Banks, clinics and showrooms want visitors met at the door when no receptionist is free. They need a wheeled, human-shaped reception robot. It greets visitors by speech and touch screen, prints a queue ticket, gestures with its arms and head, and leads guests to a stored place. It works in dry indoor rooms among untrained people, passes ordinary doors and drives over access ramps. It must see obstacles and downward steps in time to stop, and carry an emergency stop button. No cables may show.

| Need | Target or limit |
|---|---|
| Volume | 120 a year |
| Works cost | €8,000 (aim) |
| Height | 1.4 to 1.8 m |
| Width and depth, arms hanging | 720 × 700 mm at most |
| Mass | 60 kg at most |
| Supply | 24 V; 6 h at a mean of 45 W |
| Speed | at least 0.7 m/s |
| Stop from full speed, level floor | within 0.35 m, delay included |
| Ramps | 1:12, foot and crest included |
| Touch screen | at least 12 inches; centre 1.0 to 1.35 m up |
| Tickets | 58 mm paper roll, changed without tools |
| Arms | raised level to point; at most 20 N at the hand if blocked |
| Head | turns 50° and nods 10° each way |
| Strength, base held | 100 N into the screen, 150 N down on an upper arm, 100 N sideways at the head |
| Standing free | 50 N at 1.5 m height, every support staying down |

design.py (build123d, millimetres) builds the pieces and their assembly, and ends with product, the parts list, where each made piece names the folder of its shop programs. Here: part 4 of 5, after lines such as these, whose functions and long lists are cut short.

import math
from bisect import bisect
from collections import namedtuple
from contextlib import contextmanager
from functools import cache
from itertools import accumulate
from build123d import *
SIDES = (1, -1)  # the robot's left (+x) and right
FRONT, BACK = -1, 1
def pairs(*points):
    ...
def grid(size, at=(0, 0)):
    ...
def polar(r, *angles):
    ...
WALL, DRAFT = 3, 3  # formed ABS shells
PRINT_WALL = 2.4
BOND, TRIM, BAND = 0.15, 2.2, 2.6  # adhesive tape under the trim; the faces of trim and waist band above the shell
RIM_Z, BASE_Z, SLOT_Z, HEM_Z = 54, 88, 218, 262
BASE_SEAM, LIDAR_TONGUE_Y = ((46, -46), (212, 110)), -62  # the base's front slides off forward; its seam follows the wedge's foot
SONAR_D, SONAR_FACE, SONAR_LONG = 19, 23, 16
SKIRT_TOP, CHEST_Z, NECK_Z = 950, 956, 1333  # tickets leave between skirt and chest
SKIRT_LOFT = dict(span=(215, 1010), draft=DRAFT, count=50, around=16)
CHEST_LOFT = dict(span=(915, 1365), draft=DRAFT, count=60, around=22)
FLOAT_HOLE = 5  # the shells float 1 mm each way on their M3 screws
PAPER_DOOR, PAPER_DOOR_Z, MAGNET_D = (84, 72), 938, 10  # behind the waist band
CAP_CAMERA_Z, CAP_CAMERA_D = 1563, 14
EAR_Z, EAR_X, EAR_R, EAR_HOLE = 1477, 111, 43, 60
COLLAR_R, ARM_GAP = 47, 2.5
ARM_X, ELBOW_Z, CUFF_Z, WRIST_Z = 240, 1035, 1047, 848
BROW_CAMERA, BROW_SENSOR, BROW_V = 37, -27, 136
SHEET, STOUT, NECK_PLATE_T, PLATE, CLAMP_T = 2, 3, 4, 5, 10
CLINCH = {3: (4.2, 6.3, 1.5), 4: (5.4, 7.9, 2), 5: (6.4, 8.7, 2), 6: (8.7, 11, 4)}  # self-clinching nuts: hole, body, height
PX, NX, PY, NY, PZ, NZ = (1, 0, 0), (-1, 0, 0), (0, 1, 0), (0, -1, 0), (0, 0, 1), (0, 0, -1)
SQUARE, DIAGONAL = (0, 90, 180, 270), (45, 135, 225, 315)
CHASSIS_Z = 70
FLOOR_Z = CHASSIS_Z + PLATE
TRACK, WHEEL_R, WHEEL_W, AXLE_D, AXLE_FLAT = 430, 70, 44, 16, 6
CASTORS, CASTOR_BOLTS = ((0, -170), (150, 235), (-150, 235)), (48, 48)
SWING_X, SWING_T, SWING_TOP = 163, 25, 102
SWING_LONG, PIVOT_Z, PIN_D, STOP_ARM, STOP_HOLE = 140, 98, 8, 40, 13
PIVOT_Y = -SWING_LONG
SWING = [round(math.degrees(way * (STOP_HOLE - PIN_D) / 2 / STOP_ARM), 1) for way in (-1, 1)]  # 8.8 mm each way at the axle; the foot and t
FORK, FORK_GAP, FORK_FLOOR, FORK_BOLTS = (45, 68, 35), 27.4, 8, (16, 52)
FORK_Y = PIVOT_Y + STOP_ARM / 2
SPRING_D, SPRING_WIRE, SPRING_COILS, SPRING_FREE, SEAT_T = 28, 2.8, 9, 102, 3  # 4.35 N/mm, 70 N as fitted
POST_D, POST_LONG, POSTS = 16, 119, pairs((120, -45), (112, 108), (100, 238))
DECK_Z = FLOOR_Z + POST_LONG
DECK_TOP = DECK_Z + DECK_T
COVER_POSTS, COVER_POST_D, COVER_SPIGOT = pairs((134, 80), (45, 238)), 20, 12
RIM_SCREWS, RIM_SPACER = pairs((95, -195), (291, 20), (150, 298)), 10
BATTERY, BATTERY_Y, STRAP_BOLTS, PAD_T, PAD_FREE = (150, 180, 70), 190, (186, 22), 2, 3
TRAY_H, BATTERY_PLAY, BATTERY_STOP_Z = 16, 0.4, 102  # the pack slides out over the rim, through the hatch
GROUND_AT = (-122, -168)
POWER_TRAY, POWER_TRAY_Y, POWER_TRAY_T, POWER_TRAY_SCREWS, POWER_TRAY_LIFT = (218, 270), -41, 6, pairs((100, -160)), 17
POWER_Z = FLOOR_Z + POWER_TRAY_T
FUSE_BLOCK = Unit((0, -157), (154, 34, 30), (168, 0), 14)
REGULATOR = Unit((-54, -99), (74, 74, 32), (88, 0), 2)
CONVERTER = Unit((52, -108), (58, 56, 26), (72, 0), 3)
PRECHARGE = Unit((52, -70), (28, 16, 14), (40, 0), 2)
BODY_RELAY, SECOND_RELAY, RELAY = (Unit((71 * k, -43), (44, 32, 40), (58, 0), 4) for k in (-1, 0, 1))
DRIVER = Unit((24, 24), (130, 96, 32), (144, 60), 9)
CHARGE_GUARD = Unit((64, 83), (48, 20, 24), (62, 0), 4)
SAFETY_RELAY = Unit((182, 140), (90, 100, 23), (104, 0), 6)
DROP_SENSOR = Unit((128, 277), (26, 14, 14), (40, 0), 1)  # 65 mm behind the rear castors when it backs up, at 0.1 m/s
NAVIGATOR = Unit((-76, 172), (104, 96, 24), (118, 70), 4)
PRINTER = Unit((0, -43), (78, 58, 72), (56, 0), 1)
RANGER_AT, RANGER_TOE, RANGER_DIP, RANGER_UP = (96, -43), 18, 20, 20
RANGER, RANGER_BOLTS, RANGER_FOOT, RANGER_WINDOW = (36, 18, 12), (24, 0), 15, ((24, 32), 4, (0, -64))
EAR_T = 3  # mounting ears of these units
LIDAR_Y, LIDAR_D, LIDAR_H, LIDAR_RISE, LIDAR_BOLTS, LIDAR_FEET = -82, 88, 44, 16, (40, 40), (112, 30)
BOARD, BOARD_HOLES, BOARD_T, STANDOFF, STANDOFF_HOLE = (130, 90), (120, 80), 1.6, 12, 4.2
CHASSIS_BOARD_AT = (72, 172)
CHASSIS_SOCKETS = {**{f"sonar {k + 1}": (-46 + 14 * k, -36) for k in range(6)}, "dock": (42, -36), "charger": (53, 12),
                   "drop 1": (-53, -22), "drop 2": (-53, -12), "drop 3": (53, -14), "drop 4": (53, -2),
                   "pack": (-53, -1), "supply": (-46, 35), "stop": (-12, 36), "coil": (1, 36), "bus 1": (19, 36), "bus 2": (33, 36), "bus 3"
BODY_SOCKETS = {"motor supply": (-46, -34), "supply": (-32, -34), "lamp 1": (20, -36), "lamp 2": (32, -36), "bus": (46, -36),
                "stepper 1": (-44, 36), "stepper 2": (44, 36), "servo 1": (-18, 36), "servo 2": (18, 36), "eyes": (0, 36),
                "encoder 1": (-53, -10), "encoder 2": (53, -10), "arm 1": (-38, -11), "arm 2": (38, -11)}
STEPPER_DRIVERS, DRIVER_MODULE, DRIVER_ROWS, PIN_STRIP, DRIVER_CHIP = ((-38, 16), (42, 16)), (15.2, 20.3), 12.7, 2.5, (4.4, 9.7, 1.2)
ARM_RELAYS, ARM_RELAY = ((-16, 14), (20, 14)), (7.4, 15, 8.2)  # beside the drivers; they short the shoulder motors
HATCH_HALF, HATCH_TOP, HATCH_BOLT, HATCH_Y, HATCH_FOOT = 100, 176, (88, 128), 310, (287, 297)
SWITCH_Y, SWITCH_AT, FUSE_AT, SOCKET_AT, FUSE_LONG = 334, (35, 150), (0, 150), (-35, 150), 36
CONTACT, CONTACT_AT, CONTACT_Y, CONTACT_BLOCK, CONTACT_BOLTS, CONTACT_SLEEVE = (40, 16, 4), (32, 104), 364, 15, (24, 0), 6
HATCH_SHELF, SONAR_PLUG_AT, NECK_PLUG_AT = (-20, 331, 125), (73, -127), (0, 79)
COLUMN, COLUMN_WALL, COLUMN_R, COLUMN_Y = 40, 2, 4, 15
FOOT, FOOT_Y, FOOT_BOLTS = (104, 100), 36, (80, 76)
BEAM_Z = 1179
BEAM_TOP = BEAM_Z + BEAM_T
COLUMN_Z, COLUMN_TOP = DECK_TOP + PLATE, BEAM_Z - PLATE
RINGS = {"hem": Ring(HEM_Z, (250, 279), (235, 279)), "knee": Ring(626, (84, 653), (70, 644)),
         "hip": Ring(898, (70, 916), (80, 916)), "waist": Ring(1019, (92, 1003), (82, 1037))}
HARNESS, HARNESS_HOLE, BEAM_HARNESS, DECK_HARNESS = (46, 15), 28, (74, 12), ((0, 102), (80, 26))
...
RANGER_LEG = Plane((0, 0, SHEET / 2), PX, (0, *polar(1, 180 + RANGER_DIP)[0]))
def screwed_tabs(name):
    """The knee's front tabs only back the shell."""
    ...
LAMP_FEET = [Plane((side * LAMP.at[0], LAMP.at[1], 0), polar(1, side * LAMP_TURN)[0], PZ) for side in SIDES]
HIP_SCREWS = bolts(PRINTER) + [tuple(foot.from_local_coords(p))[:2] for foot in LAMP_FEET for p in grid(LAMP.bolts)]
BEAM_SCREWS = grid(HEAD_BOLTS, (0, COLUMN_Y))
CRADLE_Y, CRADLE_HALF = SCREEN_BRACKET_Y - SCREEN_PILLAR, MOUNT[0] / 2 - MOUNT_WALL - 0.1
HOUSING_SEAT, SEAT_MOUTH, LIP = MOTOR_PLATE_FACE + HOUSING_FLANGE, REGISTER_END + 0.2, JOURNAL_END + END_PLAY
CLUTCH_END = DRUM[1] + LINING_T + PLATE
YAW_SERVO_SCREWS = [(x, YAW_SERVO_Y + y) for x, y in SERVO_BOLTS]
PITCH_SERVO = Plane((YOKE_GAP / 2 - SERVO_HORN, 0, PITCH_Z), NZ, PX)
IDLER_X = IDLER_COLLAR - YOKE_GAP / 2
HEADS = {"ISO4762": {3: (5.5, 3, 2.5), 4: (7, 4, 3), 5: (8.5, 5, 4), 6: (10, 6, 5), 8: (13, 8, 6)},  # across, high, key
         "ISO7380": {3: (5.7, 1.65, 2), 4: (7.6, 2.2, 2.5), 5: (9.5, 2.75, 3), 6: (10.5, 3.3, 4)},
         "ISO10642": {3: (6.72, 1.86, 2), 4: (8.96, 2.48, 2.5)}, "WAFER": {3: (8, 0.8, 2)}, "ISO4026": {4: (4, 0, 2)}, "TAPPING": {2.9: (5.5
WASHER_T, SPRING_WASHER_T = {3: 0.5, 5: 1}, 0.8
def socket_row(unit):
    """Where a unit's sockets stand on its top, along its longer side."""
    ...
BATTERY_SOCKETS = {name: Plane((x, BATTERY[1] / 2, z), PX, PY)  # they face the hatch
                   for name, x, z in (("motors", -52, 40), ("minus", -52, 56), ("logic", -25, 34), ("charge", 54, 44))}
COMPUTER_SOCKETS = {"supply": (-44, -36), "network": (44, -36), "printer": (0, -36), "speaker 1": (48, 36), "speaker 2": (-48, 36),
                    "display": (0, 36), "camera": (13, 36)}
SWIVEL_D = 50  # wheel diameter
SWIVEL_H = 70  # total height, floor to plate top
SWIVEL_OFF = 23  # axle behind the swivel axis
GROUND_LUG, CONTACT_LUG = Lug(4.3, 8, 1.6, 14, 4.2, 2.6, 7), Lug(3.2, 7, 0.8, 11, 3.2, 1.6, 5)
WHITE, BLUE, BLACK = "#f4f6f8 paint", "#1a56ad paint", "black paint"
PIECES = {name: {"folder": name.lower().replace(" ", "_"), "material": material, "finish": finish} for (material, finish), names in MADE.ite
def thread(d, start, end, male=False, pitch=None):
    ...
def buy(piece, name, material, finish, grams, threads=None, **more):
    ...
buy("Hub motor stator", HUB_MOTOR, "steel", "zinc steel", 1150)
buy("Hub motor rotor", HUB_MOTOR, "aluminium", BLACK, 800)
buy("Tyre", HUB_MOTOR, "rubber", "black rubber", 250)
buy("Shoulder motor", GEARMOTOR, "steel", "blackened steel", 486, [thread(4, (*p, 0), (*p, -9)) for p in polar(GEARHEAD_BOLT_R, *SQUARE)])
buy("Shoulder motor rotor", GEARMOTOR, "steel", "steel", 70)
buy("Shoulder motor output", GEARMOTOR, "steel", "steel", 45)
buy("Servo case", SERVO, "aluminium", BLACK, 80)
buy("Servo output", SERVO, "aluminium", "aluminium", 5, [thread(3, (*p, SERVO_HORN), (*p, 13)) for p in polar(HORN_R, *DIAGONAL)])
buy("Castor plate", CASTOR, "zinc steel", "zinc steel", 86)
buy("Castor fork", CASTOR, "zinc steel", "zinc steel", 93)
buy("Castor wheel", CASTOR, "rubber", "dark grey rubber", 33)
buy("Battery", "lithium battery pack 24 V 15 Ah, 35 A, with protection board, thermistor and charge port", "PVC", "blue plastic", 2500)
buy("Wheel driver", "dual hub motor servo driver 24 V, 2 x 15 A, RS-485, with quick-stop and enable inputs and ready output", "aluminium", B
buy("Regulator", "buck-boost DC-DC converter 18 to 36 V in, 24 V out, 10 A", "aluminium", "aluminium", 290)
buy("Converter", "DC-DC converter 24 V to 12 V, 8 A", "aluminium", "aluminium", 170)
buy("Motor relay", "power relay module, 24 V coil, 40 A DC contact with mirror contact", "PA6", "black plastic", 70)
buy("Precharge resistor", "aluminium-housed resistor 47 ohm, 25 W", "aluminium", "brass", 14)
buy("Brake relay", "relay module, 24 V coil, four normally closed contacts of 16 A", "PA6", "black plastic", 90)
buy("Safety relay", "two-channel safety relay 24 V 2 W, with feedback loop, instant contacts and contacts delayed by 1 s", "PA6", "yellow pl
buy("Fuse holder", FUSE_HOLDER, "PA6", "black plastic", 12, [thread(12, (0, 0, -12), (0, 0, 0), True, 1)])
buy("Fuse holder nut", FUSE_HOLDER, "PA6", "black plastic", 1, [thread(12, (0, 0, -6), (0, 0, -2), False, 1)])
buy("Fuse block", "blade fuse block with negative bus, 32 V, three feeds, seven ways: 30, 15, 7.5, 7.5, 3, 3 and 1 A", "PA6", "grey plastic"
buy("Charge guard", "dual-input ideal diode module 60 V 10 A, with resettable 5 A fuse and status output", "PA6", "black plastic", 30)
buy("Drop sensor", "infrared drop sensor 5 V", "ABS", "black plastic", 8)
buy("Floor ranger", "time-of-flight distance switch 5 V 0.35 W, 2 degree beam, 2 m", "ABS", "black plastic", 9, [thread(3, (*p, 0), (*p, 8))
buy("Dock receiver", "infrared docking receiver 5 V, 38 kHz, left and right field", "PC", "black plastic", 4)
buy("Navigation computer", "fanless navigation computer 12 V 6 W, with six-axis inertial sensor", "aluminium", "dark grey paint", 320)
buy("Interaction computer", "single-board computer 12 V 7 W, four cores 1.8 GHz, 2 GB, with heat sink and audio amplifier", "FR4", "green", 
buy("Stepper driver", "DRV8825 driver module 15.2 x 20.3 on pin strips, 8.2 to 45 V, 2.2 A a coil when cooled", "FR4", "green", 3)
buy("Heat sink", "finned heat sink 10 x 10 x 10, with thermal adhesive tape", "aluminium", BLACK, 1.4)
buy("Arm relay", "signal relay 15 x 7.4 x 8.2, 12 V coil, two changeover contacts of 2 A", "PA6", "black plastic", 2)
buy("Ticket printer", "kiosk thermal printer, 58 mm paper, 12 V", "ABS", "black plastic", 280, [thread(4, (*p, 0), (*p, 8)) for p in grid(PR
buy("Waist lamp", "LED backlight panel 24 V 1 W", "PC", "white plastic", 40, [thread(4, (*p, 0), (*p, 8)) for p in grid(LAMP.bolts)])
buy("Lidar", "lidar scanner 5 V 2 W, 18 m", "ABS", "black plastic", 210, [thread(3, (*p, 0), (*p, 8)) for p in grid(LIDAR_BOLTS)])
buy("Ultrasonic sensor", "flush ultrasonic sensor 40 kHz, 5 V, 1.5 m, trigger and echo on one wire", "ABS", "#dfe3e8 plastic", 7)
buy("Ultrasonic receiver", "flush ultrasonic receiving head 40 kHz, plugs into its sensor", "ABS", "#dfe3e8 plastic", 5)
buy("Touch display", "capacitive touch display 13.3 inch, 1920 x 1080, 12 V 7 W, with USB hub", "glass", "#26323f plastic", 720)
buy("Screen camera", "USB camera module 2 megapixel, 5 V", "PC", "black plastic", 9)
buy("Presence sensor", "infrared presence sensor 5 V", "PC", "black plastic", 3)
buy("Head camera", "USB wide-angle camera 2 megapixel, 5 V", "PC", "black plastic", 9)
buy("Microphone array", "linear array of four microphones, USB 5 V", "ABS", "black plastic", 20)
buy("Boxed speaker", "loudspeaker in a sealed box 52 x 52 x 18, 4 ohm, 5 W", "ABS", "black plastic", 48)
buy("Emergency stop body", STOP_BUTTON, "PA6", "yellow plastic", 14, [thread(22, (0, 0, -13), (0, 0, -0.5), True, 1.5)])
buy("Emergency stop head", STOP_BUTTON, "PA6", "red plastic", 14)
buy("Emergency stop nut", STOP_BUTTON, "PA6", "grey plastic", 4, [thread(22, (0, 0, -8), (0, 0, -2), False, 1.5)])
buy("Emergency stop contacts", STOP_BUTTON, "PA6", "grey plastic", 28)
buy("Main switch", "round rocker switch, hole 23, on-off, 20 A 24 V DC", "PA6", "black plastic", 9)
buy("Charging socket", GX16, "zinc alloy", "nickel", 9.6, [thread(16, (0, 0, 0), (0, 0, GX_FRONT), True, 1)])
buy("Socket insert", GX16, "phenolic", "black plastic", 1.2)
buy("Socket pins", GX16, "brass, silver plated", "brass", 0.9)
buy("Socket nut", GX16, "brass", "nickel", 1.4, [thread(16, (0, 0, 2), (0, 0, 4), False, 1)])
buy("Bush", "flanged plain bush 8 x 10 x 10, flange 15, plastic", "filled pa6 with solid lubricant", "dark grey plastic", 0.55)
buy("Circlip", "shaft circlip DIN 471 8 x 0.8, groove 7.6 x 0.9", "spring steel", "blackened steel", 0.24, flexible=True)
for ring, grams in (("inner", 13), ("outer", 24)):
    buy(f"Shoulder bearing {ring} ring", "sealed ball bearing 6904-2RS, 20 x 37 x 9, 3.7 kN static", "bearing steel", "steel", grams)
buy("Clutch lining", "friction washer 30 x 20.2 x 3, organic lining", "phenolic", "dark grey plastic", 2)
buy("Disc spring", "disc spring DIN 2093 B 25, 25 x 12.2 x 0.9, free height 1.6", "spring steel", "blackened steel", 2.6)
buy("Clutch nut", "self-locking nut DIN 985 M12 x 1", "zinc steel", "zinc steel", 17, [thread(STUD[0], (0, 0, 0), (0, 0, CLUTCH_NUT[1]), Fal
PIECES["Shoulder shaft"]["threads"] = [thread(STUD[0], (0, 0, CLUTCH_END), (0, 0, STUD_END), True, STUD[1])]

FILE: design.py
buy("Shell screw", "wafer head screw M3 x 8, head 8 x 0.8, hexagon socket 2, with lock patch", "steel", WHITE, 0.7, [thread(3, (0, 0, 0), (0, 0, -8), True)])
buy("Blanking plug", "rubber blanking plug, hole 10, panel 3", "rubber", "black rubber", 0.8)
buy("Rim spacer", "aluminium spacer 5.3 x 12 x 10", "aluminium", "aluminium", 2.4)
buy("Ring grommet", "rubber grommet, hole 28, panel 2", "rubber", "black rubber", 2)
buy("Plate grommet", "rubber grommet, hole 28, panel 5", "rubber", "black rubber", 3)
buy("Neck grommet", "rubber sleeve grommet, hole 14, bore 11, 12 long", "rubber", "black rubber", 1)
buy("Edge strip", "rubber grommet strip for a 5 mm edge, 200 long", "rubber", "black rubber", 4)
buy("Cable tie", "cable tie 4.8 x 250, nylon, 220 N", "PA6", "black plastic", 1.4, flexible=True)
buy("Column sleeve", "aluminium spacer 5.3 x 10 x 40", "aluminium", "aluminium", 6)
buy("Ground lug", "bare ring terminal 2.5 mm2, M4", "tinned copper", "tin", 1.5)
buy("Contact lug", "bare ring terminal 1 mm2, M3", "tinned copper", "tin", 0.6)
buy("Contact sleeve", f"brass spacer 3.2 x {CONTACT_SLEEVE} x {CONTACT_BLOCK}, nickel plated", "brass", "nickel", 2.6)
buy("Spring washer", "spring lock washer DIN 127 B, M3, 3.1 x 6.2 x 0.8", "spring steel", "zinc steel", 0.1)
for half in ("socket", "plug"):
    buy(f"Hatch {half}", "wire-to-wire connector, 10 ways, pitch 4.2, 13 A a contact, keyed and latching", "PA6", "white plastic", 4)
    buy(f"Signal {half}", "wire-to-wire connector, 12 ways, pitch 3, 5 A a contact, keyed and latching", "PA6", "black plastic", 2)
buy("Screen coupler", "snap-in USB-C panel coupler, hole 20, 20 V 3 A", "PA6", "black plastic", 7)
buy("Arm angle sensor", "off-axis Hall angle sensor 5 V, absolute, PWM output, potted in a case 8 x 10", "PA6", "black plastic", 1)
buy("Arm magnet", "encoder ring magnet 62 x 54 x 2, bonded NdFeB, magnetised across its diameter", "NdFeB", "dark grey plastic", 9)
buy("Weld nut", "hexagon weld nut DIN 929 M8", "steel", "zinc steel", 6, [thread(8, (0, 0, -0.9), (0, 0, 6.5))])
buy("Yaw stop pin", f"hardened dowel pin {YAW_PIN[0]} m6 x {YAW_PIN[1]}, steel, ISO 8734", "hardened steel, 60 HRC", "ground steel", 2)
for name, long in (("Long pillar", PILLAR), ("Short pillar", SCREEN_PILLAR)):
    buy(name, f"hexagon standoff M5 x {long}, male-female, 8 across flats, steel", "zinc steel", "zinc steel", round(0.43 * long),
        [thread(5, (0, 0, 0), (0, 0, -9), True), thread(5, (0, 0, long), (0, 0, long - 12))])
STANDARD = {"Lock nut": "ISO7040 M5", "Board standoff": f"STANDOFF M3x{STANDOFF}", "Insert M3": "INSERT M3x6", "Insert M4": "INSERT M4x8",
            "Shell magnet": f"MAGNET {MAGNET_D}x3", "Band magnet": f"MAGNET {MAGNET_D}x1"} | {f"Clinch nut M{d}": f"CLINCH M{d}" for d in CLINCH}
STANDARD |= {f"Washer M{d}": f"ISO7089 M{d}" for d in WASHER_T}
STANDARD |= {f"{joint} bearing {ring} ring": f"BEARING {size}" for joint, size in (("Neck", 6805), ("Idler", 626)) for ring in ("inner", "outer")}
PIECES |= {piece: {"bought": name} for piece, name in STANDARD.items()}
CAP, BUTTON, SUNK, SET, TAPPING = "ISO4762", "ISO7380", "ISO10642", "ISO4026", "TAPPING"
SCREW_NAMES = {CAP: "Cap screw", BUTTON: "Button screw", SUNK: "Countersunk screw", SET: "Set screw", TAPPING: "Tapping screw"}

# ---------------------------------------------------------------- where each copy goes, in the order of assembly

PLACES, BODIES, JOINS, STEPS = {}, {"base": []}, [], [[]]
JOINTS, STOPS, SPRINGS, COUPLES, DRIVES, WHEELS = [], [], [], [], [], []
HANDS = {1: "left", -1: "right"}
HERE = Plane.XY


def facing(at, way=PZ, across=None):
    return Plane(at, across or (PY if Vector(way).X else PX), way)


def on_level(points, z, way=PZ):
    return [facing((*p, z), way) for p in points]


def on_wall(points, y, way):
    return [facing((x, y, z), way) for x, z in points]


def around(plane, points):
    return [Plane(plane.from_local_coords((*p, 0)), plane.x_dir, plane.z_dir) for p in points]


def flipped(plane):
    return Plane(plane.origin, plane.x_dir, -plane.z_dir)


def copy_of(piece, place, link="base"):
    PLACES.setdefault(piece, []).append(place.location)
    BODIES.setdefault(link, []).append(f"{piece}-{len(PLACES[piece])}")
    return BODIES[link][-1]


def put(copies, way, travel):
    STEPS[-1].append({"put": copies, "from": [round(v, 5) for v in way], "travel": travel})
    return copies


def fit(piece, places, link="base", way=None, travel=30, join=None):
    """Puts in copies of a piece, each from its own +z unless way says otherwise."""
    places, by_way = places if isinstance(places, list) else [places], {}
    copies = [copy_of(piece, place, link) for place in places]
    for name, place in zip(copies, places):
        by_way.setdefault(tuple(round(v, 5) for v in way or place.z_dir), []).append(name)
        if join:
            JOINS.append([name, *join])
    for direction, names in by_way.items():
        put(names, direction, travel)
    return copies[0]


def screws(standard, d, long, places, link="base", travel=0):
    """Cap, button and set screws are bought with a nylon locking patch, DIN 267-28."""
    size = f"{'' if standard == TAPPING else 'M'}{d}x{long}"
    piece = f"{SCREW_NAMES[standard]} {size}" + ("" if standard in (SUNK, TAPPING) else " with lock patch")
    PIECES[piece] = {"bought": f"{standard} {size}"} | ({"finish": WHITE} if (standard, d) == (SUNK, 3) else {})
    return fit(piece, places, link, travel=travel or long + 1)


def clinch_nuts(d, places, sheet):
    fit(f"Clinch nut M{d}", places, travel=5, join=(sheet, "press"))  # the sheet flows into the nut's undercut


def bearing(joint, place, inner_link, outer_link, way, travel):
    return put([copy_of(f"{joint} bearing inner ring", place, inner_link), copy_of(f"{joint} bearing outer ring", place, outer_link)], way, travel)


@contextmanager
def built_aside(name, way=None, travel=0, path=None):
    STEPS.append([])
    yield
    steps = STEPS.pop()
    STEPS[-1].append({"group": name, "steps": steps})
    if path:
        STEPS[-1].append({"put": [f"@{name}"], "path": path})
    else:
        put([f"@{name}"], way, travel)


def hinge(name, on, moves, at, axis, limits=None):
    JOINTS.append({"name": name, "type": "hinge", "on": on, "moves": moves, "at": at, "axis": axis} | ({"range": limits} if limits else {}))


def drive(joint, by, rated, peak, speed):
    DRIVES.append({"joint": joint, "by": by, "rated": rated, "peak": peak, "speed": speed, "brake": False})


def fit_castors():
    for name, at in zip(("front castor", "left castor", "right castor"), CASTORS):
        top = facing((*at, CHASSIS_Z), PZ, NY)
        axle = top.from_local_coords((-SWIVEL_OFF, 0, SWIVEL_D / 2 - SWIVEL_H))
        *_, wheel = put([copy_of("Castor plate", top), copy_of("Castor fork", top, name), copy_of("Castor wheel", top, f"{name} wheel")], NZ, 30)
        hinge(f"{name} swivel", "base", name, top.origin, PZ)
        hinge(f"{name} roll", name, f"{name} wheel", axle, PX)
        WHEELS.append([f"{name} roll", wheel])
    screws(BUTTON, 6, 12, on_level(CASTOR_SCREWS, CHASSIS_Z - 2, NZ))


def fit_wheel(side):
    hand, x = HANDS[side], side * SWING_X
    link, out = "swing arms", (side, 0, 0)
    with built_aside(f"{hand} suspension", PZ, 50):
        arm = fit("Swing arm", facing((x, 0, WHEEL_R), NX, NY), link)
        fit("Bush", [facing((x + s * SWING_T / 2, PIVOT_Y, PIVOT_Z), (s, 0, 0)) for s in SIDES], link, join=(arm, "press"))
        fit("Pivot fork", facing((x, FORK_Y, FLOOR_Z)), way=NZ, travel=45)
        pins = [facing((x - side * FORK[0] / 2, y, PIVOT_Z), out) for y in (PIVOT_Y + STOP_ARM, PIVOT_Y)]
        fit("Pivot pin", pins, way=(-side, 0, 0), travel=55)
        fit("Circlip", [pin.offset(PIN_GROOVE[1] + 0.05) for pin in pins], travel=6)
        fit("Spring seat", facing((x, 0, SWING_TOP)), link)
        screws(CAP, 5, 14, facing((x, 0, SWING_TOP + SEAT_FLOOR)), link)
    screws(CAP, 5, 12, on_level(grid(FORK_BOLTS, (x, FORK_Y)), CHASSIS_Z, NZ))
    hub = facing((side * TRACK / 2, 0, WHEEL_R), out, NZ)
    stator, rotor, tyre = put([copy_of("Hub motor stator", hub, link), copy_of("Hub motor rotor", hub, f"{hand} wheel"), copy_of("Tyre", hub, f"{hand} wheel")], NZ, 80)
    fit("Axle clamp", facing((x, 0, WHEEL_R - AXLE_FLAT), NZ), link)
    spring = fit("Suspension spring", facing((x, 0, SWING_TOP + SEAT_T)))
    hinge(f"{hand} wheel", link, f"{hand} wheel", hub.origin, PX)
    SPRINGS.append({"copy": spring, "from": [link, (x, 0, SWING_TOP + SEAT_T)], "to": ["base", (x, 0, DECK_Z - SEAT_T)]})
    WHEELS.append([f"{hand} wheel", tyre])
    drive(f"{hand} wheel", [stator, rotor], 3, 8, 655)  # 0.8 m/s, reached at 0.5 m/s2; the peak is for sills


def fit_suspension():
    hinge("suspension", "base", "swing arms", (SWING_X, PIVOT_Y, PIVOT_Z), PX, SWING)  # the wheels drop only where the floor does
    STOPS.extend({"joint": "suspension", "at": end, "between": ["Swing arm-1", "Pivot pin-1"]} for end in SWING)
    for side in SIDES:
        fit_wheel(side)
    bar_top = WHEEL_R - AXLE_FLAT - CLAMP_T
    fit("Anti roll bar", facing((0, 0, bar_top), NZ), "swing arms")
    screws(BUTTON, 6, 25, on_level(CLAMP_SCREWS, bar_top - PLATE, NZ), "swing arms")


TRAY = facing((0, BATTERY_Y, FLOOR_Z))
GROUND_SEAT = facing((*GROUND_AT, FLOOR_Z), PZ, PY)


def fit_chassis():
    clinch_nuts(6, on_level(CASTOR_SCREWS, FLOOR_Z), fit("Chassis plate", facing((0, 0, CHASSIS_Z))))
    fit_castors()
    fit_suspension()
    fit("Safety relay", facing((*SAFETY_RELAY.at, FLOOR_Z)))
    fit("Drop sensor", on_level(pairs(DROP_SENSOR.at), FLOOR_Z))
    screws(CAP, 4, 8, on_level(UNIT_SCREWS, FLOOR_Z + EAR_T))
    fit("Ground lug", GROUND_SEAT)  # on a spot masked from the powder
    screws(CAP, 4, 8, GROUND_SEAT.offset(GROUND_LUG.t))
    for side in SIDES:
        x = side * HATCH_BOLT[0]
        with built_aside(f"{HANDS[side]} hatch bracket", PZ, 30):
            clinch_nuts(4, on_wall([(x, BATTERY_STOP_Z), (x, HATCH_BOLT[1])], HATCH_Y - SHEET, NY), fit("Hatch bracket", facing((x, HATCH_Y, FLOOR_Z))))
    screws(CAP, 4, 8, on_level(HATCH_FEET, FLOOR_Z + SHEET))
    fit("Battery tray", TRAY)
    with built_aside("battery strap", PZ, 30):
        strap = fit("Battery strap", TRAY.offset(SHEET))
        fit("Battery pad", TRAY.offset(STRAP_H - PAD_FREE), way=NZ, join=(strap, "glue"))  # self-adhesive
    screws(CAP, 5, 10, on_level(STRAP_SCREWS, FLOOR_Z + 2 * SHEET))
    fit("Deck post", on_level(POSTS, FLOOR_Z))
    screws(BUTTON, 6, 16, on_level(POSTS, CHASSIS_Z, NZ))
    fit("Rim spacer", on_level(RIM_SCREWS, FLOOR_Z))
    fit("Rim", HERE, travel=150)
    screws(BUTTON, 5, 20, on_level(RIM_SCREWS, BASE_Z))


CHASSIS_BOARD = facing((*CHASSIS_BOARD_AT, DECK_Z + STANDOFF))
LIDAR = facing((0, LIDAR_Y, DECK_TOP + LIDAR_RISE))
SONAR_SEATS, RECEIVER_SEATS, REAR_SONAR_SEATS = ([p.offset(BOND) for p in seats] for seats in (SONARS[::2], SONARS[1::2], REAR_SONARS))  # of each front pair one sends and one listens


def fit_deck():
    with built_aside("deck", PZ, 90):
        deck = fit("Deck", facing((0, 0, DECK_Z)))
        fit("Weld nut", on_level(FOOT_SCREWS, DECK_Z, NZ), join=(deck, "weld"))
        fit("Plate grommet", facing((0, LIDAR_Y, DECK_Z)), travel=10)
        fit("Edge strip", facing((*DECK_HARNESS[0], DECK_Z)), travel=10)
        fit("Board standoff", on_level(CHASSIS_BOARD_SCREWS, DECK_Z), way=NZ, join=(deck, "press"))  # self-clinching
        fit("Spring seat", on_level(pairs((SWING_X, 0)), DECK_Z, NZ))
        screws(CAP, 5, 10, on_level(pairs((SWING_X, 0)), DECK_Z - SEAT_FLOOR, NZ), travel=30)
        fit("Cover post", on_level(COVER_POSTS, DECK_TOP))
        screws(CAP, 5, 14, on_level(COVER_POSTS, DECK_Z, NZ))
    screws(BUTTON, 6, 16, on_level(POSTS, DECK_TOP))
    with built_aside("lidar", PZ, 30):
        fit("Lidar bracket", LIDAR.offset(-LIDAR_RISE))
        fit("Lidar", LIDAR)
        screws(CAP, 3, 8, around(flipped(LIDAR.offset(-SHEET)), grid(LIDAR_BOLTS)))
    screws(CAP, 4, 8, on_level(LIDAR_SCREWS, DECK_TOP + SHEET))
    fit("Navigation computer", facing((*NAVIGATOR.at, DECK_TOP)))
    screws(CAP, 4, 8, on_level(bolts(NAVIGATOR), DECK_TOP + EAR_T))
    fit("Chassis controller", CHASSIS_BOARD)
    screws(CAP, 3, 6, around(CHASSIS_BOARD.offset(BOARD_T), grid(BOARD_HOLES)))


def fit_power_tray():
    """Its units are linked and tested on the bench; the leads from outside are plugged in through the open front and sides."""
    with built_aside("power tray", path=[(0, 0, POWER_TRAY_LIFT), (0, -POWER_TRAY[1] - 60, 0)]):
        fit("Power tray", facing((0, 0, FLOOR_Z)))
        for piece, unit in POWER_UNITS:
            fit(piece, facing((*unit.at, POWER_Z)))
        screws(CAP, 4, 8, on_level(POWER_UNIT_SCREWS, POWER_Z + EAR_T))
    screws(CAP, 5, 12, on_level(POWER_TRAY_SCREWS, POWER_Z))


def fit_base_cover():
    with built_aside("base cover", PZ, 180):  # its sensors' leads hang out of the well, and are plugged in there
        cover = fit("Base cover", HERE)
        fit("Ultrasonic sensor", REAR_SONAR_SEATS, join=(cover, "glue"))
        fit("Blanking plug", PLUG_SEAT, travel=10)
    fit("Lidar seal", facing(on_base_top(0, LIDAR_Y), BASE_TOP.z_dir), way=PZ, travel=50, join=("Lidar-1", "press"))


HATCH_PLUG, NECK_PLUG = facing(HATCH_SHELF, NZ), facing((*NECK_PLUG_AT, BEAM_TOP + SHEET), PZ, NX)
SONAR_PLUG = facing(on_base_top(*SONAR_PLUG_AT, WALL), -BASE_TOP.z_dir, -BASE_TOP.y_dir)


def fit_connector(name, seat, carrier, way=None):
    socket, _ = put([copy_of(f"{name} {half}", seat) for half in ("socket", "plug")], way or seat.z_dir, 30)
    JOINS.append([socket, carrier, "glue"])  # in a self-adhesive holder


def fit_base_front():
    """Four screws and one plug free it, and lay the fuses, the power tray, the safety relay, the lidar and both wheels' plugs open."""
    (x0, y0), (x1, y1) = BASE_SEAM
    with built_aside("base front", NY, 360):
        front = fit("Base front", HERE)
        for side in SIDES:
            with built_aside(f"{HANDS[side]} base strip", (-side, 0, 0), 20):
                strip = fit(f"{HANDS[side].title()} base strip", HERE)
                fit("Insert M3", [reflected(seat, side).offset(-WALL - 0.3) for seat in base_screw_seats()], join=(strip, "press"))
            JOINS.append([strip, front, "glue"])
            near, far = on_base_top(side * x0, y0, WALL), on_base_top(side * x1, y1, WALL)
            fit("Base tongue", facing((near + far) / 2 - BASE_TOP.y_dir * 5, -BASE_TOP.z_dir, far - near), join=(front, "glue"))
        fit("Ultrasonic sensor", SONAR_SEATS, join=(front, "glue"))
        fit("Ultrasonic receiver", RECEIVER_SEATS, join=(front, "glue"))
        fit_connector("Signal", SONAR_PLUG, front)
    fit("Shell screw", [reflected(seat, side).offset(0.03) for seat in base_screw_seats() for side in SIDES], travel=9)


LUG_SEATS, WASHER_SEATS = ([facing((side * x, CONTACT_Y - CONTACT_BLOCK, z), NY, (side, 0, 0)) for side in SIDES] for x, z in grid(CONTACT_BOLTS, CONTACT_AT))


def fit_battery():
    """Last of all, and through the hatch, so that nothing is live before."""
    fit("Battery", TRAY.offset(TRAY_H), way=PY, travel=270)
    fit("Battery stop", facing((0, HATCH_Y + SHEET, BATTERY_STOP_Z), NY), way=PY, travel=90)
    screws(CAP, 4, 8, on_wall(pairs((HATCH_BOLT[0], BATTERY_STOP_Z)), HATCH_Y + SHEET, PY))
    with built_aside("hatch", PY, 80):
        hatch = fit("Hatch", HERE)
        fit("Main switch", on_wall([SWITCH_AT], SWITCH_Y, PY), travel=50, join=(hatch, "snap"))
        socket, = on_wall([SOCKET_AT], SWITCH_Y - SHEET, PY)
        shell, insert, pins = put([copy_of(piece, socket) for piece in ("Charging socket", "Socket insert", "Socket pins")], NY, 30)
        JOINS.extend(([insert, shell, "press"], [pins, insert, "press"]))
        fit("Socket nut", socket)
        for piece, way in (("Fuse holder", PY), ("Fuse holder nut", NY)):
            fit(piece, on_wall([FUSE_AT], SWITCH_Y, PY), way=way, travel=50)
        fit("Dock receiver", on_wall([(0, CONTACT_AT[1])], CONTACT_Y, PY), join=(hatch, "glue"))
        fit("Dock contact", on_wall(pairs(CONTACT_AT), CONTACT_Y, PY))
        fit("Contact sleeve", [seat.offset(-CONTACT_BLOCK) for seat in LUG_SEATS + WASHER_SEATS], join=(hatch, "glue"))  # lug, sleeve and contact are clamped metal to metal
        for piece, t, seats in (("Contact lug", CONTACT_LUG.t, LUG_SEATS), ("Washer M3", WASHER_T[3], WASHER_SEATS)):
            fit(piece, seats, travel=10)
            fit("Spring washer", [seat.offset(t) for seat in seats], travel=10)
            screws(CAP, 3, 20, [seat.offset(t + SPRING_WASHER_T) for seat in seats])
        fit_connector("Hatch", HATCH_PLUG, hatch, NY)
    screws(CAP, 4, 8, on_wall(pairs(HATCH_BOLT), HATCH_Y + 4, PY), travel=60)


def tab_nuts(ring, sheet):
    clinch_nuts(3, [flipped(face.offset(-SHEET)) for face in screwed_tabs(ring)], sheet)


PANELS = {side: facing((0, COLUMN_Y + side * COLUMN / 2, PANEL_Z), (0, side, 0), (-side, 0, 0)) for side in (FRONT, BACK)}
HIP_SHELF = RINGS["hip"].z + SHEET
RANGER_SEATS = [Plane(foot.offset(HEM_Z + SHEET).location * RANGER_LEG.location * Pos(0, RANGER_UP, SHEET / 2)) for foot in RANGER_FEET]


def fit_column():
    with built_aside("hem plate", PZ, 30):
        hem = fit("Hem plate", facing((0, 0, HEM_Z)))
        tab_nuts("hem", hem)
        clinch_nuts(3, on_level(RANGER_SCREWS, HEM_Z, NZ), hem)
        for side, foot, seat in zip(SIDES, RANGER_FEET, RANGER_SEATS):
            with built_aside(f"{HANDS[side]} floor ranger", PZ, 30):
                fit("Ranger bracket", foot.offset(HEM_Z + SHEET))
                fit("Floor ranger", seat)
                screws(CAP, 3, 8, around(flipped(seat.offset(-SHEET)), grid(RANGER_BOLTS)))
        screws(CAP, 3, 6, on_level(RANGER_SCREWS, HEM_Z + 2 * SHEET))
    fit("Washer M5", on_level(COVER_POSTS, HEM_Z + SHEET), travel=10)
    screws(CAP, 5, 14, on_level(COVER_POSTS, HEM_Z + SHEET + WASHER_T[5]))
    with built_aside("column", PZ, 80):  # MIG fillet welds, in a jig
        column = fit("Column", facing((0, COLUMN_Y, COLUMN_Z)))
        rings = {ring: fit(f"{ring.title()} bracket", facing((0, 0, RINGS[ring].z)), travel=COLUMN_TOP - RINGS[ring].z + 5, join=(column, "weld")) for ring in ("knee", "hip", "waist")}
        fit("Column foot", facing((0, FOOT_Y, DECK_TOP)), way=NZ, join=(column, "weld"))
        fit("Column head", facing((0, COLUMN_Y, COLUMN_TOP)), join=(column, "weld"))
        for ring, sheet in rings.items():  # after coating, with a hand squeezer
            tab_nuts(ring, sheet)
            fit("Ring grommet", on_level(pairs(HARNESS), RINGS[ring].z), travel=10)
        clinch_nuts(4, on_level(STOP_FEET, HIP_SHELF), rings["hip"])
        fit("Ring grommet", on_level(pairs(LAMP_WAY), RINGS["waist"].z), travel=10)
    screws(CAP, 8, 16, on_level(FOOT_SCREWS, COLUMN_Z), travel=90)
    ties = [copy_of("Cable tie", facing((0, COLUMN_Y, z))) for z in TIE_Z]
    STEPS[-1].append({"put": ties, "in_place": "tied"})
    JOINS.extend([tie, column, "tie"] for tie in ties)
    fit("Ticket printer", facing((*PRINTER.at, HIP_SHELF)), way=NY, travel=70)
    for side, foot in zip(SIDES, LAMP_FEET):
        fit("Waist lamp", foot.offset(HIP_SHELF), way=(side, 0, 0), travel=100)
    screws(CAP, 4, 8, on_level(HIP_SCREWS, RINGS["hip"].z, NZ))
    fit("Column sleeve", around(PANELS[BACK].offset(-COLUMN), grid(PANEL_BOLTS)), travel=COLUMN + 5)
    for side, name in ((FRONT, "front panel"), (BACK, "back panel")):
        with built_aside(name, (0, side, 0), 30):
            panel = fit("Board panel", PANELS[side])
            fit("Board standoff", around(PANELS[side], grid(BOARD_HOLES)), way=(0, -side, 0), join=(panel, "press"))  # self-clinching
            if side == FRONT:
                clinch_nuts(5, around(PANELS[side].offset(SHEET), grid(PANEL_BOLTS)), panel)
    screws(CAP, 5, 50, around(PANELS[BACK].offset(SHEET), grid(PANEL_BOLTS)))
    fit("Interaction computer", PANELS[FRONT].offset(STANDOFF))
    with built_aside("body controller", PY, 30):
        board = fit("Body controller", PANELS[BACK].offset(STANDOFF))
        for seat in around(PANELS[BACK].offset(STANDOFF + BOARD_T), STEPPER_DRIVERS):
            driver = fit("Stepper driver", seat, join=(board, "solder"))
            fit("Heat sink", seat.offset(PIN_STRIP + BOARD_T + DRIVER_CHIP[2]), join=(driver, "glue"))  # thermal adhesive tape
        fit("Arm relay", around(PANELS[BACK].offset(STANDOFF + BOARD_T), ARM_RELAYS), join=(board, "solder"))
    for side in (FRONT, BACK):
        screws(CAP, 3, 6, around(PANELS[side].offset(STANDOFF + BOARD_T), grid(BOARD_HOLES)))
    fit("Shoulder beam", facing((0, 0, BEAM_Z)))
    screws(CAP, 5, 12, on_level(BEAM_SCREWS, BEAM_TOP))
    fit("Plate grommet", on_level(pairs(BEAM_HARNESS), BEAM_Z), travel=10)


STOP_PANEL = facing((0, STOP_Y, STOP_Z), PY, PZ)


def fit_chest_frame():
    with built_aside("screen bracket", NY, 40):
        fit("Screen bracket", facing((0, 0, BEAM_TOP)))
        fit("Short pillar", on_wall(SCREEN_PILLARS, SCREEN_BRACKET_Y, NY))
        fit("Lock nut", on_wall(SCREEN_PILLARS, SCREEN_BRACKET_Y + STOUT, PY))
    screws(CAP, 4, 8, on_level(SCREEN_FEET, BEAM_TOP + STOUT))
    with built_aside("chest stay", PZ, 40):
        clinch_nuts(3, on_wall(pairs(STAY_BOLT), STAY_Y - SHEET, NY), fit("Chest stay", facing((0, 0, BEAM_TOP))))
        fit_connector("Signal", NECK_PLUG, "Chest stay-1")
    screws(CAP, 4, 8, on_level(STAY_FEET, BEAM_TOP + SHEET))


def fit_stop_button():
    with built_aside("stop button", NZ, 40):
        fit("Stop bracket", facing((0, 0, RINGS["hip"].z), NZ, NX))
        put([copy_of("Emergency stop body", STOP_PANEL), copy_of("Emergency stop head", STOP_PANEL)], PY, 20)
        fit("Emergency stop nut", STOP_PANEL, way=NY)
        fit("Emergency stop contacts", STOP_PANEL, way=NY)
    screws(CAP, 4, 8, on_level(STOP_FEET, RINGS["hip"].z - SHEET, NZ))


def radial(side, angle, s, r):
    place = shoulder(side, angle, s)
    return Plane(place.from_local_coords((r, 0, 0)), place.z_dir, place.x_dir)

def fit_shoulder(side):
    """The bearings are pressed onto the bare shaft; the finished cartridge slides onto the gearhead's key."""
    hand, out = HANDS[side], shoulder(side).z_dir
    link, rotor_link, face = f"{hand} arm", f"{hand} shoulder rotor", shoulder(side, 180, GEARHEAD_FACE)
    with built_aside(f"{hand} shoulder drive", out, 100):
        case, rotor, output = put([copy_of("Shoulder motor", face), copy_of("Shoulder motor rotor", face, rotor_link),
                                   copy_of("Shoulder motor output", shoulder(side, DRUM_ANGLE, GEARHEAD_FACE), link)], out, 30)
        fit("Motor plate", shoulder(side, STOP_ANGLE))
        screws(SUNK, 4, 10, around(shoulder(side, 0, REGISTER_END), polar(GEARHEAD_BOLT_R, *SQUARE)))
        with built_aside(f"{hand} shoulder cartridge", out, 30):
            shaft = fit("Shoulder shaft", shoulder(side, DRUM_ANGLE), link)
            for s, way in zip(SHOULDER_BEARINGS, (-out, out)):
                inner, _ = bearing("Shoulder", shoulder(side, 0, s), link, "base", way, 60)
                JOINS.append([inner, shaft, "press"])
            fit("Shoulder housing", shoulder(side, STOP_ANGLE), travel=100)
            fit("Shoulder spacer", shoulder(side, 0, REGISTER_END), way=-out)
    screws(CAP, 4, 16, around(shoulder(side, 0, HOUSING_SEAT), polar(HOUSING_BOLT_R, *SQUARE)))
    with built_aside(f"{hand} collar", out, 80):
        collar = fit(f"{hand.title()} shoulder collar", HERE)
        fit("Arm angle sensor", arm_sensor_seat(side), join=(collar, "glue"))
    screws(CAP, 3, 16, radial(side, STOP_ANGLE + 180, COLLAR_SCREW_S, COLLAR_SCREW_R))
    hinge(f"{hand} shoulder", "base", link, shoulder(side).origin, out * -side, SHOULDER_RANGE)
    hinge(rotor_link, "base", rotor_link, face.offset(sum(ROTOR_Z) / 2).origin, out * -side)
    COUPLES.append({"follows": rotor_link, "drive": f"{hand} shoulder", "ratio": GEARHEAD_RATIO, "between": [rotor, output], "unit": True})
    drive(f"{hand} shoulder", [case, rotor], 5, 6.8, 45)


YAW_SERVO = facing((0, YAW_SERVO_Y, NECK_BASE + SERVO_EAR), NZ)


def fit_neck():
    fit("Long pillar", on_level(NECK_PILLARS, BEAM_TOP))
    with built_aside("neck", PZ, 70):
        spindle = fit("Neck spindle", facing((0, 0, GEAR_Z)), "neck")
        fit("Neck housing", facing((0, 0, NECK_BASE)), way=NZ, travel=80)
        upper, _ = bearing("Neck", facing((0, 0, NECK_BASE + B6805[2] + NECK_SPACER)), "neck", "base", NZ, 80)
        fit("Neck spacer", facing((0, 0, NECK_BASE + B6805[2])), way=NZ, travel=70)
        bearing("Neck", facing((0, 0, NECK_BASE)), "neck", "base", NZ, 35)
        JOINS.append([upper, spindle, "press"])
        fit("Neck plate", facing((0, 0, NECK_PLATE_Z)), way=NZ)
        screws(CAP, 3, 8, on_level(polar(NECK_BOLT_R, *DIAGONAL), NECK_BASE + NECK_FLANGE))
        wheel = fit("Yaw gear", facing((0, 0, GEAR_Z)), "neck", NZ)
        screws(SET, 4, 12, facing((SPINDLE_FLAT + 12, 0, GEAR_Z + GEAR_SCREW), PX), "neck")
        fit("Yaw stop pin", facing((0, -YAW_STOP_R, GEAR_Z)), "neck", NZ, join=(wheel, "glue"))  # m6 driven into H7 with retaining compound
        fit("Neck grommet", facing((0, 0, GEAR_Z), NZ), "neck", join=(spindle, "glue"))
        servo = put([copy_of("Servo case", YAW_SERVO), copy_of("Servo output", YAW_SERVO, "yaw pinion")], PZ, 20)
        screws(CAP, 3, 6, on_level(YAW_SERVO_SCREWS, YAW_SERVO.origin.Z))  # the play of these holes sets the backlash
        pinion = facing((0, YAW_SERVO_Y, GEAR_Z), PZ, NX)
        fit("Yaw pinion", pinion, "yaw pinion", NZ)
        seats = around(flipped(pinion), polar(HORN_R, *DIAGONAL))
        fit("Washer M3", seats, "yaw pinion", travel=10)  # they keep the screws' tips inside the horn, clear of the servo's case
        screws(CAP, 3, 10, [seat.offset(WASHER_T[3]) for seat in seats], "yaw pinion")
    screws(CAP, 5, 10, on_level(NECK_PILLARS, NECK_BASE))
    hinge("head yaw", "base", "neck", (0, 0, NECK_Z), PZ, [-YAW_RANGE, YAW_RANGE])
    hinge("yaw servo", "base", "yaw pinion", YAW_SERVO.origin, PZ)
    COUPLES.append({"follows": "yaw servo", "drive": "head yaw", "ratio": -GEAR_TEETH / PINION_TEETH, "between": ["Yaw pinion-1", wheel]})
    drive("head yaw", servo, 3, 6, 60)  # 2 N m x 55 / 35; the peak is the servo's torque limit


SPEAKER_SEATS = [figure_at(x, z, FRONT).offset(-SPEAKER_SUNK) for x, z in pairs(SPEAKER_AT)]


def fit_shell_screws(sections, holes):
    """0.25 N m; the patch, not the preload, keeps them in."""
    seats = [(on_shell(sections, hole.at, hole.way), -Vector(hole.way)) for hole in holes if hole.d == FLOAT_HOLE]
    rim = HEADS["WAFER"][3][0] / 2
    fit("Shell screw", [Plane(seat.origin, z_dir=out).offset(0.03 + rim * seat.z_dir.cross(out).length) for seat, out in seats], travel=9)


def fit_strips(shell, *names):
    for name in names:
        for side in SIDES:
            with built_aside(f"{HANDS[side]} {name.lower()} seam strip", -reflected(strip_seats(name)[0], side, FRONT).z_dir, 20):
                strip = fit(f"{name} seam strip", facing((0, 0, 0), PZ, (side, 0, 0)))
                fit("Insert M3", [reflected(seat, side).offset(-WALL - 0.3) for seat in strip_seats(name)], join=(strip, "press"))
            JOINS.append([strip, shell, "glue"])


def fit_front():
    with built_aside("front skirt", NY, 300):
        fit_strips(fit("Skirt front", HERE), "Hem", "Hip")
    fit_shell_screws(SKIRT_LOFT, skirt_holes(FRONT))
    with built_aside("front chest", NY, 150):
        shell = fit("Chest front", HERE)
        fit_strips(shell, "Chest", "Shoulder")
        for seat in SPEAKER_SEATS:
            gasket = fit("Speaker gasket", seat, way=PY, join=(shell, "glue"))  # adhesive on both faces
            fit("Boxed speaker", seat, way=PY, join=(gasket, "glue"))
    fit_shell_screws(CHEST_LOFT, chest_holes(FRONT))
    fit("Chevron", HERE, way=NY, travel=90, join=("Skirt front-1", "glue"))  # double-sided tape
    fit("Ultrasonic sensor", KNEE_SONAR.offset(TRIM + 0.2), join=("Chevron-1", "glue"))
    fit("Chest trim front", HERE, way=NY, travel=100, join=("Chest front-1", "glue"))  # double-sided tape


def fit_back_and_waist():
    """The waist band's front pulls off for a new paper roll, and its back to free the back skirt, which lays the deck's plugs open."""
    for shell, sections, holes, travel in (("Skirt back", SKIRT_LOFT, skirt_holes(BACK), 300), ("Chest back", CHEST_LOFT, chest_holes(BACK), 150)):
        fit(shell, HERE, way=PY, travel=travel)
        fit_shell_screws(sections, holes)
    for piece, shell in (("Knee trim back", "Skirt back-1"), ("Chest trim back", "Chest back-1")):
        fit(piece, HERE, way=PY, travel=130, join=(shell, "glue"))  # double-sided tape
    for side, half in ((FRONT, "front"), (BACK, "back")):
        magnets = [fit("Shell magnet", seat.offset(-3), travel=10, join=(f"{shell}-1", "glue")) for shell, seat in MAGNET_SEATS[side]]
        with built_aside(f"{half} waist band", (0, side, 0), 130):
            band = fit(f"Waist band {half}", HERE)
            if side == FRONT:
                for hand in ("Left", "Right"):
                    fit(f"{hand} light guide", HERE, way=PY, join=(band, "glue"))
            for (_, seat), magnet in zip(MAGNET_SEATS[side], magnets):
                JOINS.append([fit("Band magnet", seat, way=-seat.z_dir, travel=10, join=(band, "glue")), magnet, "magnet"])


MIC_SEAT, = around(SCREEN.offset(BROW_POCKET - BEZEL_T - GASKET_FREE), [(0, MIC_V)])
COUPLER = facing((0, CRADLE_Y - STOUT, SCREEN_CABLE_Z), NY)


def fit_screen():
    """The screen is closed and tested on the bench, plugged into the cradle's coupler, and held by four screws from the sides."""
    back, vesa = SCREEN.offset(-SCREEN_T), grid(VESA, (0, VESA_V))
    inside, joint = -SCREEN.z_dir, SCREEN.offset(-BEZEL_T)
    with built_aside("screen cradle", NY, 40):  # the computer's lead hangs out of the chest, and is plugged into the coupler's back first
        cradle = fit("Screen cradle", on_wall([(0, MOUNT_Z)], CRADLE_Y, NY))
        fit("Screen coupler", COUPLER, join=(cradle, "snap"))
    screws(CAP, 5, 12, on_wall(SCREEN_PILLARS, CRADLE_Y - STOUT, NY))
    with built_aside("screen", NY, 50):
        mount = fit("Screen mount", HERE)
        fit("Insert M4", around(back, vesa), join=(mount, "press"))  # all inserts are knurled and set with heat
        fit("Screen housing", SCREEN)
        screws(CAP, 4, 10, around(back.offset(HOUSING_FLOOR), vesa))
        with built_aside("screen front", SCREEN.z_dir, 30):
            bezel = fit("Screen bezel", SCREEN)
            fit("Insert M3", [flipped(p) for p in around(joint, SCREEN_BOLTS)], join=(bezel, "press"))
            fit("Screen gasket", SCREEN.offset(-BEZEL_LIP - GASKET_FREE), way=inside, join=(bezel, "glue"))  # self-adhesive
            fit("Touch display", joint, way=inside)
            for piece, (x, _) in zip(("Screen camera", "Presence sensor"), BROW_UNITS):
                fit(piece, around(joint, [(x, BROW_V)]), way=inside)
            gasket = fit("Microphone gasket", MIC_SEAT, way=inside, join=(bezel, "glue"))  # adhesive on both faces
            fit("Microphone array", MIC_SEAT, way=inside, join=(gasket, "glue"))
        screws(BUTTON, 3, 16, [flipped(p) for p in around(back, SCREEN_BOLTS)])
    screws(BUTTON, 4, 10, [facing((side * MOUNT[0] / 2, y, z), (side, 0, 0)) for side in SIDES for y, z in CRADLE_SCREWS])


def fit_arm(side):
    hand, out = HANDS[side].title(), shoulder(side).z_dir
    link = f"{HANDS[side]} arm"
    stack = (("Clutch plate", JOURNAL_END), ("Clutch lining", JOURNAL_END + PLATE), ("Arm flange", 0), ("Clutch lining", DRUM[1]), ("Clutch plate", DRUM[1] + LINING_T),
             ("Disc spring", CLUTCH_END), ("Clutch nut", CLUTCH_END + sum(DISC_SPRING[2:])))
    for piece, s in stack:
        fit(piece, shoulder(side, DRUM_ANGLE, s), link, travel=50)
    with built_aside(link, out, 70):
        wrist = facing((side * ARM_X, 0, WRIST_Z))
        fit("Forearm", wrist, link)
        fit(f"{hand} hand", HERE, link, NZ)
        screws(TAPPING, 2.9, 13, around(wrist.offset(4), WRIST_BOLTS), link)
        band = fit(f"{hand} elbow band", HERE, link)
        screws(TAPPING, 2.9, 13, around(wrist.offset(ELBOW_Z - WRIST_Z + 4), ELBOW_BOLTS), link)
        fit("Insert M3", on_wall([(side * CUFF_X, CUFF_SCREW_Z)], CUFF_SPIGOT / 2 - 0.1, PY), link, join=(band, "press"))
        upper = fit(f"{hand} upper arm", HERE, link, travel=40)
        fit("Arm magnet", shoulder(side, 0, ARM_GAP), link, -out, 10, (upper, "glue"))
        screws(SUNK, 3, 12, on_wall([(side * CUFF_X, CUFF_SCREW_Z)], CUFF_SCREW.at.Y, PY), link)
    screws(CAP, 4, 14, [radial(side, DRUM_ANGLE + angle, ARM_SCREW_S, ARM_SCREW_R) for angle in ARM_SCREWS], link, 55)


EYE_PANEL = facing(EYE_BOARD_AT, NY)


def fit_head_frame():
    """The head's three leads are threaded up through the spindle from the neck's connector, while the chest is open."""
    fit("Neck sleeve", facing((0, 0, YOKE_Z)), "neck")
    screws(CAP, 3, 8, on_level(grid(SLEEVE_BOLTS), YOKE_Z + PRINT_WALL), "neck")
    fit("Pitch yoke", facing((0, 0, YOKE_Z)), "neck")
    screws(CAP, 3, 10, on_level(grid(YOKE_BOLTS), YOKE_Z + STOUT), "neck")
    fit("Neck grommet", facing((0, 0, YOKE_Z + STOUT)), "neck", join=("Neck spindle-1", "glue"))
    with built_aside("head frame", PZ, 60):
        frame = fit("Head frame", HERE, "head")
        servo = put([copy_of("Servo case", PITCH_SERVO, "head"), copy_of("Servo output", PITCH_SERVO, "neck")], PY, 30)
        screws(TAPPING, 2.9, 9.5, around(PITCH_SERVO.offset(SERVO_EAR), SERVO_BOLTS), "head")
        with built_aside("idler", NX, 10):  # the pin stands on the anvil with its collar, and the bearing is pressed on by its inner ring
            pin = fit("Idler pin", facing((-YOKE_GAP / 2, 0, PITCH_Z), PX), "neck")
            inner, outer = bearing("Idler", facing((IDLER_X, 0, PITCH_Z), PX), "neck", "head", PX, 10)
            JOINS.append([inner, pin, "press"])
        JOINS.append([outer, frame, "glue"])
    leg = YOKE_GAP / 2 + STOUT
    screws(CAP, 3, 6, around(facing((leg, 0, PITCH_Z), PX), polar(HORN_R, *DIAGONAL)), "neck")
    screws(CAP, 3, 8, facing((-leg, 0, PITCH_Z), NX), "neck")
    hinge("head pitch", "neck", "head", (0, 0, PITCH_Z), PX, [-PITCH_RANGE, PITCH_RANGE])
    drive("head pitch", servo, 2, 6, 45)  # the peak is the servo's stall; its limit is set to 2 N m, 33 N between chin and neck


def fit_head():
    with built_aside("face", NY, 110):
        face = fit("Face shell", HERE, "head")
        for side in SIDES:
            lens = fit(f"{HANDS[side].title()} eye lens", HERE, "head", PY, join=(face, "glue"))
            fit("Pupil", pupil_seat(side), "head", join=(lens, "glue"))
        fit("Mouth lens", HERE, "head", PY, join=(face, "glue"))
        fit("Eye light board", EYE_PANEL, "head", PY, 60)
        screws(TAPPING, 2.9, 9.5, on_wall(EYE_BOARD_BOSSES, EYE_BOARD_AT[1], PY), "head")
    screws(TAPPING, 2.9, 13, on_wall(FACE_BOSSES, FRAME_Y + FRAME_T, PY), "head")
    fit("Ear disc", [facing((side * EAR_X, 0, EAR_Z), (side, 0, 0)) for side in SIDES], "head", PY, 50)
    fit("Rear head shell", HERE, "head", PY, 60)
    screws(TAPPING, 2.9, 13, on_wall(SKULL_BOSSES, FRAME_Y + FRAME_T + 4, PY), "head", 130)
    with built_aside("cap", PZ, 30):
        cap = fit("Cap", HERE, "head")
        fit("Cap top", HERE, "head", join=(cap, "glue"))
        fit("Head camera", facing((0, CAMERA_Y, CAP_CAMERA_Z), NY), "head", PY, 20, (cap, "glue"))
    screws(TAPPING, 2.9, 13, CAP_SEATS, "head")


def assemble():
    fit_chassis()
    fit_deck()
    fit_power_tray()
    fit_base_cover()
    fit_column()
    fit_stop_button()
    fit_chest_frame()
    for side in SIDES:
        fit_shoulder(side)
    fit_neck()
    fit_head_frame()
    fit_front()
    fit_screen()
    fit_back_and_waist()
    for side in SIDES:
        fit_arm(side)
    fit_head()
    fit_base_front()
    fit_battery()


# ---------------------------------------------------------------- cables

BEND, PLUGGED = 3.6, 1  # radius of a bend, in diameters; a lead ends this far above its socket's floor, without its keyed plug
LOW_RUN, LAYER, DECK_RUN, WELL_RUN = 136, 5, 238, 300  # heights at which leads cross the base; under the deck they lie in layers
BOARD_RUN, PANEL_PASS = 19, 80  # leads stand this far off the column's boards, and pass their panels at this x
OVER_BEAM, UNDER_BEAM = 1208, 1166
RED, DARK, GREY = "red rubber", "black rubber", "grey rubber"
CABLES = []


def lead(d, finish, *route):
    """A cable along straight runs with round corners. A body's name in the route holds for the corners after it."""
    link, corners = "base", []
    for item in route:
        if isinstance(item, str):
            link = item
        else:
            corners.append((link, Vector(item)))
    runs = [b - a for (_, a), (_, b) in zip(corners, corners[1:])]
    through = [[*corners[0], runs[0].normalized()]]
    for (link, corner), before, after in zip(corners[1:], runs, runs[1:]):
        reach = BEND * d * math.tan(math.radians(before.get_angle(after)) / 2)
        through += [[link, corner + run.normalized() * way * reach, run.normalized()] for run, way in ((before, -1), (after, 1))]
    CABLES.append({"d": d, "finish": finish, "through": [*through, [*corners[-1], runs[-1].normalized()]]})


def rising(point, z):
    return [(point[0], point[1], point[2] + PLUGGED), (point[0], point[1], z)]


def layer(k):
    return LOW_RUN + LAYER * k


def from_unit(unit, socket, z, floor=POWER_Z, side=1):
    x, y, high = socket_row(unit)[socket]
    return rising((side * unit.at[0] + x, unit.at[1] + y, floor + high), z)


def from_safety_relay(socket, z):
    return from_unit(SAFETY_RELAY, socket, z, FLOOR_Z)


def link_units(d, finish, start, end, z, *by):
    lead(d, finish, *from_unit(*start, z), *((*p, z) for p in by), *from_unit(*end, z)[::-1])


def from_connector(kind, seat, end, column, row, run):
    """Straight out of a way in the socket's or the plug's end; columns count from the middle."""
    x, y, z = end * kind.pitch, column * kind.pitch, (0.75 + row) * kind.pitch
    return [seat.from_local_coords((x + math.copysign(s, end), y, z)) for s in (0, run)]


def from_lug(size, seat, run):
    return [seat.from_local_coords((size.reach + s, 0, size.tube / 2)) for s in (0, run)]


def battery_plug(socket):
    return TRAY.offset(TRAY_H).origin + BATTERY_SOCKETS[socket].offset(PLUGGED).origin


def from_battery(socket):
    """Out toward the hatch, round the pack's corner and forward along its side."""
    x, y, z = battery_plug(socket)
    lane = math.copysign(BATTERY[0] / 2 + 10, x)
    return [(x, y, z), (x, y + 17, z), (lane, y + 17, z), (lane, BATTERY_Y - BATTERY[1] / 2, z)]


def from_board(board, at, stand=BOARD_RUN, shift=0):
    return [board.from_local_coords((at[0] + shift, at[1], BOARD_T + z)) for z in (PLUGGED, stand)]


def from_controller(socket, z=DECK_RUN, shift=0):
    return from_board(CHASSIS_BOARD, CHASSIS_SOCKETS[socket], z - CHASSIS_BOARD.origin.Z - BOARD_T, shift)


def to_body_controller(socket, shift=0):
    return from_board(PANELS[BACK].offset(STANDOFF), BODY_SOCKETS[socket], shift=shift)[::-1]


def to_computer(socket, stand=BOARD_RUN + 6):
    return from_board(PANELS[FRONT].offset(STANDOFF), COMPUTER_SOCKETS[socket], stand)[::-1]


def deck_lane(lane, row, low, high):
    """Up through the deck's slot or the well above it; lanes lie 5.5 apart."""
    return [(5.5 * lane, DECK_HARNESS[0][1] + 5 * row, z) for z in (low, high)]


def to_controller(socket, lane, row, low, high=DECK_RUN):
    return [*deck_lane(lane, row, low, high), *from_controller(socket, high)[::-1]]


def up_column(side, angle, top):
    dx, dy = polar(6, angle)[0]
    tied = COLUMN / 2 + BUNDLE_R
    way = [(x, z + rise) for z in TIE_Z for x, rise in ((HARNESS[0], -70), (tied, -20), (tied, 20), (HARNESS[0], 70))]
    return [(side * (x + dx), HARNESS[1] + dy, z) for x, z in (*way, (HARNESS[0], top))]


def round_panel(side, angle, end):
    """Up between the two panels, out at the side and round to a socket."""
    column = up_column(side, angle, end[0].Z)
    return [*column, (side * (PANEL_PASS + 4), column[-1][1], end[0].Z), (side * (PANEL_PASS + 4), end[0].Y, end[0].Z), *end]


def down_beam(side, angle, top=OVER_BEAM, bottom=UNDER_BEAM):
    dx, dy = polar(6.5, angle)[0]
    return [(side * (BEAM_HARNESS[0] + dx), BEAM_HARNESS[1] + dy, z) for z in (top, bottom)]


def beam_to(side, angle, end, top=OVER_BEAM):
    way = down_beam(side, angle, top)
    return [*way, (way[-1][0], end[0].Y, UNDER_BEAM), *end]


def behind_sonar(seat):
    return [seat.offset(-SONAR_LONG - s).origin for s in (0, 14)]


def wire_power():
    for finish, name, socket in ((DARK, "minus", 2), (RED, "motors", 1)):
        z = battery_plug(name).Z
        lead(4.2, finish, *from_battery(name), (-104, 60, z), (-104, -110, z), *from_unit(FUSE_BLOCK, socket, z)[::-1])
    start, corner = from_lug(GROUND_LUG, GROUND_SEAT, 14)
    lead(3.6, DARK, start, corner, (corner.X, corner.Y, LOW_RUN), *from_unit(FUSE_BLOCK, 0, LOW_RUN)[::-1])
    for d, finish, socket, load, k, *by in ((5, DARK, 3, (REGULATOR, 0), 0), (5, DARK, 4, (REGULATOR, 1), 0), (3, RED, 5, (BODY_RELAY, 3), 1, (-20, -90)),
                                           (4.2, DARK, 6, (DRIVER, 2), 2, (-28, -43)), (5, DARK, 12, (CONVERTER, 2), 0), (4.2, RED, 13, (RELAY, 3), 1)):
        link_units(d, finish, (FUSE_BLOCK, socket), load, layer(k), *by)
    for d, start, end, k in ((4.2, (RELAY, 0), (SECOND_RELAY, 3), 1), (4.2, (SECOND_RELAY, 1), (DRIVER, 3), 1),
                             (2.5, (RELAY, 1), (PRECHARGE, 1), 0), (2.5, (PRECHARGE, 0), (SECOND_RELAY, 2), 0)):
        link_units(d, RED, start, end, layer(k))
    for d, socket, name, lane, high in ((4, 9, "supply", 2, HEM_Z + 8), (2.5, 11, "pack", 3, HEM_Z)):
        lead(d, DARK, *from_unit(FUSE_BLOCK, socket, layer(5)), *to_controller(name, lane, -1, layer(5), high))
    for d, finish, start, lane, angle, end in ((3, RED, (BODY_RELAY, 2), -2, 0, to_body_controller("motor supply", -4)), (3, DARK, (FUSE_BLOCK, 7), -1, 55, to_body_controller("motor supply", 4)),
                                               (4.4, DARK, (FUSE_BLOCK, 8), 0, 120, to_body_controller("supply"))):
        lead(d, finish, *from_unit(*start, layer(5)), *deck_lane(lane, -1, layer(5), WELL_RUN), *round_panel(1, angle, end))
    lead(4, DARK, *from_unit(CONVERTER, 0, layer(7)), *deck_lane(-6, 1, layer(7), DECK_RUN + 6), *from_unit(NAVIGATOR, 0, DECK_RUN + 6, DECK_TOP)[::-1])
    lead(4.4, DARK, *from_unit(CONVERTER, 1, layer(8)), *deck_lane(-4, -1, layer(8), WELL_RUN), *round_panel(-1, 90, to_computer("supply")))
    lead(4, DARK, *from_battery("charge")[:-1], *from_unit(CHARGE_GUARD, 3, battery_plug("charge").Z)[::-1])
    lead(2.5, GREY, *from_unit(CHARGE_GUARD, 0, layer(6)), *to_controller("charger", 6, 0, layer(6), DECK_RUN + 14))
